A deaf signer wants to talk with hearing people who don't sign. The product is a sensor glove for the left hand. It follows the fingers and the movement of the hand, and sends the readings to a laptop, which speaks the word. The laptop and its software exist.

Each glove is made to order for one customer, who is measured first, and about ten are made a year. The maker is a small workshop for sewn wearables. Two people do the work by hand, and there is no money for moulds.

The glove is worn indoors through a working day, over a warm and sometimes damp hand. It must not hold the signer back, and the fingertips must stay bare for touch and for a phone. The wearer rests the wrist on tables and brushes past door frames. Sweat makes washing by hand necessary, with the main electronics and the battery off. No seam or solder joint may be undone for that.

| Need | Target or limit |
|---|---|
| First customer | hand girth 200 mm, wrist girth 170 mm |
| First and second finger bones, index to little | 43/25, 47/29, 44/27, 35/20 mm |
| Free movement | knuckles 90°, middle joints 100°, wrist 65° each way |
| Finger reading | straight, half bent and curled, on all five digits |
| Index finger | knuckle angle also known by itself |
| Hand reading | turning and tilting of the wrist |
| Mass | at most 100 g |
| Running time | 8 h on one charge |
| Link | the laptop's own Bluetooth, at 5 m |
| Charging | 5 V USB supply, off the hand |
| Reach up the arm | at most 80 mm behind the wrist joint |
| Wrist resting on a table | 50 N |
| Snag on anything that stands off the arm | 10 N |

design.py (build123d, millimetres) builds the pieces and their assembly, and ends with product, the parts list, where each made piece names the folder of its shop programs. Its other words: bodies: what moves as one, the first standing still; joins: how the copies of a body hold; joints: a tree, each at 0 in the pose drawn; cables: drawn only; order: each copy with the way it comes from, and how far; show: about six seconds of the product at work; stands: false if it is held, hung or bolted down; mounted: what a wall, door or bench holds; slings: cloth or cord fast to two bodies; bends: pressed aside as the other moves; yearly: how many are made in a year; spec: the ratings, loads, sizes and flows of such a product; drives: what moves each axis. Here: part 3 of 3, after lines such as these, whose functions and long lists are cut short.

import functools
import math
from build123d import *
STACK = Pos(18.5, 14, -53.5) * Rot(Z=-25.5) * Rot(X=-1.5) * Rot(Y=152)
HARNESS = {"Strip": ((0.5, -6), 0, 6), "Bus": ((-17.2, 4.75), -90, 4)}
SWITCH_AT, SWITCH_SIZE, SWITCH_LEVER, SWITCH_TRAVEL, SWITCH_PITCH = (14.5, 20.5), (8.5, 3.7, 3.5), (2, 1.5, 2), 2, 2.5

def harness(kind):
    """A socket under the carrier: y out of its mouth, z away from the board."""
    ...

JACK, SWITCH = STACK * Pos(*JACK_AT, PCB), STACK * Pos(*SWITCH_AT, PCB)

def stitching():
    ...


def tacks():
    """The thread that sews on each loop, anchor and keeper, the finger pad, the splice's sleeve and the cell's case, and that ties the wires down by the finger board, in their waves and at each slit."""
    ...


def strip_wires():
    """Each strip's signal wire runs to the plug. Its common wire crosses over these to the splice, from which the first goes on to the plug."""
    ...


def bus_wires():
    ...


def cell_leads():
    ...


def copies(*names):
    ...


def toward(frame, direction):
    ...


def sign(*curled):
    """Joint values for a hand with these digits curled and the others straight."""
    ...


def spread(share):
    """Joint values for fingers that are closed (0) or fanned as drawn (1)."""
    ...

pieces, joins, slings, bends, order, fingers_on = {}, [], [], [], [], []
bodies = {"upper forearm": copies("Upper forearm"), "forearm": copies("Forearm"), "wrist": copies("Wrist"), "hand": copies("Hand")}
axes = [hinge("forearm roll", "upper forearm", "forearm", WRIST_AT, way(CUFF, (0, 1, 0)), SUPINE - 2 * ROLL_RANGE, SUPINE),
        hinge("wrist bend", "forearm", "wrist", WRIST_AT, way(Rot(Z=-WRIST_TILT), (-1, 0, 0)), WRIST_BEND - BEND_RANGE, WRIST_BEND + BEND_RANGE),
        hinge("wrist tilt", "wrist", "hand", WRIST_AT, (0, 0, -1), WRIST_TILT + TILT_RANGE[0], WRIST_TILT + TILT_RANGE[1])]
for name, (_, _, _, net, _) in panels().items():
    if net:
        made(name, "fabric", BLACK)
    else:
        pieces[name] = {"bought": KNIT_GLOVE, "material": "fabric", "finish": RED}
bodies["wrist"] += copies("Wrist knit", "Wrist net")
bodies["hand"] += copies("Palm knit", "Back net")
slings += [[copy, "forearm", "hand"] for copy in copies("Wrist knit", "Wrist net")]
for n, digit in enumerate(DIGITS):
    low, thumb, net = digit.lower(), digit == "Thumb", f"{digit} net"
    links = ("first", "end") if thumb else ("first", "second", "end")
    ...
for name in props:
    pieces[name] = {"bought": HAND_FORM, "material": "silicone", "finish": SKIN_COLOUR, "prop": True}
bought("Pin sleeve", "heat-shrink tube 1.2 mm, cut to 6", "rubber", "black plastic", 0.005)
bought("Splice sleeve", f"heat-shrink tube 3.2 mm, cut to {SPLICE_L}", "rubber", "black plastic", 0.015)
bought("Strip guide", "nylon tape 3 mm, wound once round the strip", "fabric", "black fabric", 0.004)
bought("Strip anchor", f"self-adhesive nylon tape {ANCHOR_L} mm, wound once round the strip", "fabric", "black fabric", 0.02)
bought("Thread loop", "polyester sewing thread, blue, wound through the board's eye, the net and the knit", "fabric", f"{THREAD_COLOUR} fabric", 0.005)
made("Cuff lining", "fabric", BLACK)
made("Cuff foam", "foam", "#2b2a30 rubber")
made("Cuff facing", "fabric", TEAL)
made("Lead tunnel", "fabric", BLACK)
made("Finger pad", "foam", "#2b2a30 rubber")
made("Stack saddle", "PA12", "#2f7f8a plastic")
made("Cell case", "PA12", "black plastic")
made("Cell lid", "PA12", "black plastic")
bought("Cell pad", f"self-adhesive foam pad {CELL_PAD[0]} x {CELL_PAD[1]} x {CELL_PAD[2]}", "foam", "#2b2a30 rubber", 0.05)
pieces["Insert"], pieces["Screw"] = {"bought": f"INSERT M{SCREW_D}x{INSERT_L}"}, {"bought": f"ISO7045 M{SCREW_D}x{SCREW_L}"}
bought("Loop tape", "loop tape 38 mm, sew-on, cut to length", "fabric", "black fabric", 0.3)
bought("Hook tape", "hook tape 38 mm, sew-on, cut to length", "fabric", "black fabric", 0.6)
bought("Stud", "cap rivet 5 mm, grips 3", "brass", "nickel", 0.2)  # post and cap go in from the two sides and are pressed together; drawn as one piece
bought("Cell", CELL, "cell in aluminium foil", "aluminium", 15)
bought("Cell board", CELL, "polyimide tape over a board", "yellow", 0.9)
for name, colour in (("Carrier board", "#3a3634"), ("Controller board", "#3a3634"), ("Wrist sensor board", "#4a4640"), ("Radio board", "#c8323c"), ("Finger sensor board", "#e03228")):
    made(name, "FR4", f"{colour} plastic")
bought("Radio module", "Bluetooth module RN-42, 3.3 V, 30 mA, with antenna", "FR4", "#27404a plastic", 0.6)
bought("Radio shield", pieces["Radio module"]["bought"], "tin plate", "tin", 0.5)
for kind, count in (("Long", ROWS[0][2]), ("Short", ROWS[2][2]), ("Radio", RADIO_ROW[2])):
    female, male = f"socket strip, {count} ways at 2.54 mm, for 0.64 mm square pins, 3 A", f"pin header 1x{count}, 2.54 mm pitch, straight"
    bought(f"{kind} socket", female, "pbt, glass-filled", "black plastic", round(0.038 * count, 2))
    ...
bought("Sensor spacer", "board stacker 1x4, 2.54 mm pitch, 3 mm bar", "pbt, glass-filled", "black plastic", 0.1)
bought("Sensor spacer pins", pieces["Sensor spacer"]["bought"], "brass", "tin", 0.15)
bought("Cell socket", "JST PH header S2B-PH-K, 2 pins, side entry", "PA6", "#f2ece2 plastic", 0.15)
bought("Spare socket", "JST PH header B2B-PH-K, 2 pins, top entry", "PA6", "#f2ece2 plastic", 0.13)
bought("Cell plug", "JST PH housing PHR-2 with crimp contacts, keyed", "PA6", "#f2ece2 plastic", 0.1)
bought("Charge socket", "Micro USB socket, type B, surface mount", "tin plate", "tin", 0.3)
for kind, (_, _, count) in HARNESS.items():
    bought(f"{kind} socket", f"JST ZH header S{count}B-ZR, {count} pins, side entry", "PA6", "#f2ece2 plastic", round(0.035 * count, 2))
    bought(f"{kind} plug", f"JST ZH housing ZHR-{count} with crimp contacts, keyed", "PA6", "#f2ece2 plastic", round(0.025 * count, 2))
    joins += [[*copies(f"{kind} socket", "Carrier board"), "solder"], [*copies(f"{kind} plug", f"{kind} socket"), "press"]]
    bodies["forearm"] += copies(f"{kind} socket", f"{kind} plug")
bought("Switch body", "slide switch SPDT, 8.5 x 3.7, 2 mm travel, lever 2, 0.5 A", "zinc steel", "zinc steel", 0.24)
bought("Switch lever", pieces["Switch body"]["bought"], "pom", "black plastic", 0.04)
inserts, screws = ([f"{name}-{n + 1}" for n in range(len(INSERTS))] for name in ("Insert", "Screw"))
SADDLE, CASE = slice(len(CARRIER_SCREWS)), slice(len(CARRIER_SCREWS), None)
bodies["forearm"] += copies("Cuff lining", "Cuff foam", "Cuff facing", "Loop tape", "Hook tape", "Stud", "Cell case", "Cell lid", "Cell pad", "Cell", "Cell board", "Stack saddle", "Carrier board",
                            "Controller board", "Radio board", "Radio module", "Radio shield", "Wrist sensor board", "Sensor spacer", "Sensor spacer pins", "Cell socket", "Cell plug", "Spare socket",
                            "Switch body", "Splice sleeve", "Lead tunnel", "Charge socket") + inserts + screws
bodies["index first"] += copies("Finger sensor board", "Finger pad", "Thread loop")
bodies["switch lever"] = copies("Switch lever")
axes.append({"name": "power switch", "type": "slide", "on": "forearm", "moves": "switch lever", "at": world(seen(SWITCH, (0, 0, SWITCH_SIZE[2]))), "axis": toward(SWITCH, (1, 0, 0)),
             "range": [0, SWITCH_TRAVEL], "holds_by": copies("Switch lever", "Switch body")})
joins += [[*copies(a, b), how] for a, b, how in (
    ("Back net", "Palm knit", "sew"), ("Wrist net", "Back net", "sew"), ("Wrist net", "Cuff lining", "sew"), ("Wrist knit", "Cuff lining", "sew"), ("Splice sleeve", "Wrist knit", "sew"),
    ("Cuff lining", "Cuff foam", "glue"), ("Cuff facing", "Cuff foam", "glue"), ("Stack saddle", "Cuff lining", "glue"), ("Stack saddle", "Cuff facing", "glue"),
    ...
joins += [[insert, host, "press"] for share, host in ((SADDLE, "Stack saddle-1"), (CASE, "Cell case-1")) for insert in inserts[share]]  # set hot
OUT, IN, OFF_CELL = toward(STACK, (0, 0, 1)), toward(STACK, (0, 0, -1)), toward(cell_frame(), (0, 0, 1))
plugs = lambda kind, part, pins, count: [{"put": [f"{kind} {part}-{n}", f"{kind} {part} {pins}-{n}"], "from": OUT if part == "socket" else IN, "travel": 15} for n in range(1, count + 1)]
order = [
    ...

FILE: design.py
    {"group": "controller", "steps": [{"put": copies("Controller board")}, *plugs("Long", "header", "pins", 2), *plugs("Short", "header", "pins", 2),
                                      {"put": copies("Spare socket"), "from": OUT, "travel": 10},
                                      {"put": copies("Sensor spacer", "Sensor spacer pins"), "from": OUT, "travel": 10}, {"put": copies("Wrist sensor board"), "from": OUT, "travel": 10}]},
    {"group": "radio", "steps": [{"put": copies("Radio board")}, {"put": copies("Radio module", "Radio shield"), "from": IN, "travel": 10}, *plugs("Radio", "header", "pins", 1)]},
    # The stack is plugged together on the bench, so the cuff never takes that force. For washing, three plugs and six screws part stack and cell from the glove
    {"group": "stack", "steps": [{"put": copies("Carrier board")}, *plugs("Long", "socket", "tails", 2), *plugs("Short", "socket", "tails", 2), *plugs("Radio", "socket", "tails", 1),
                                 {"put": copies("Cell socket"), "from": OUT, "travel": 10}, {"put": copies("Charge socket"), "from": OUT, "travel": 10}, {"put": copies("Switch body", "Switch lever"), "from": OUT, "travel": 10},
                                 {"put": copies("Strip socket", "Bus socket"), "from": IN, "travel": 10},
                                 {"put": ["@radio"], "from": OUT, "travel": 20}, {"put": ["@controller"], "from": OUT, "travel": 20}]},
    {"put": ["@stack"], "from": OUT, "travel": 30}, {"put": screws[SADDLE], "from": OUT, "travel": 30},
    *[{"put": copies(f"{kind} plug"), "from": toward(STACK * harness(kind), (0, 1, 0)), "travel": 10} for kind in HARNESS],
    {"put": copies("Cell plug"), "from": toward(JACK, (0, 1, 0)), "travel": 15},
]

product = {
    "name": "Sign-language sensor glove, left hand",
    "yearly": 10,
    "pieces": pieces,
    "bodies": bodies,
    "joins": joins,
    "joints": axes,
    "drives": [],  # none: the wearer moves every axis
    "slings": slings,
    "bends": bends,
    # Supply: VBAT, 3.0 to 4.2 V and 0.5 A at most, from the protected cell by the red and dark leads to the cell socket, a 0.5 A resettable fuse and the slide switch.
    #   VBUS, 5 V and 0.2 A, from the carrier's Micro USB socket feeds only the charger, at 0.25 C and off the hand. +3V3, 60 mA, from the carrier's regulator feeds everything else.
    # Flex strips: one white or blue wire each, by the strip plug, to a 47 kOhm divider on the carrier and on to ADC0 to ADC3 or ADC6; a sixth wire brings +3V3 to the splice of their five common wires.
    # Finger sensor: ground, +3V3, SDA and SCL by the violet, blue, green and yellow wires and the bus plug. Wrist sensor: the same bus, by its spacer's pins.
    # The controller's spare socket is an input behind 10 kOhm, so the cell's plug does no harm there.
    # Slack ahead of the cuff, against what the whole range of the wrist takes: little 33 (23), ring 45 (32), middle 45 (36), index 53 (44), thumb 33 (31), and the
    #   finger board's 57 (53 with the knuckle). The strips' anchors, the tie by the finger board and the ties at the slits keep all pull off solder and plugs.
    # Radio: +3V3, ground, TX and RX by its header. There are no motors, brakes or fans, and so no stop button.
    "cables": [*strip_wires(), *bus_wires(), *cell_leads(), *stitching(), *tacks()],
    "order": order,
    "show": [
        {"move": {"power switch": SWITCH_TRAVEL, **sign(), **spread(1.3)}, "seconds": 1},
        {"move": {**sign("Ring", "Middle"), "wrist bend": 25, "forearm roll": -40}, "seconds": 1.3},
        {"move": {**sign("Index", "Thumb"), "forearm roll": -100, "wrist bend": 5, "wrist tilt": 20}, "seconds": 1.3},
        {"move": {**sign("Little", "Thumb"), "wrist tilt": 5}, "seconds": 1.2},
        {"move": {joint["name"]: 0 for joint in axes[:-1]}, "seconds": 1.4},
    ],
    "stands": False,
    "mounted": ["Upper forearm-1"],
    "spec": {"grams": 90, "volts": 3.7, "watts": 0.2, "run_hours": 8, "use": "worn"},
}
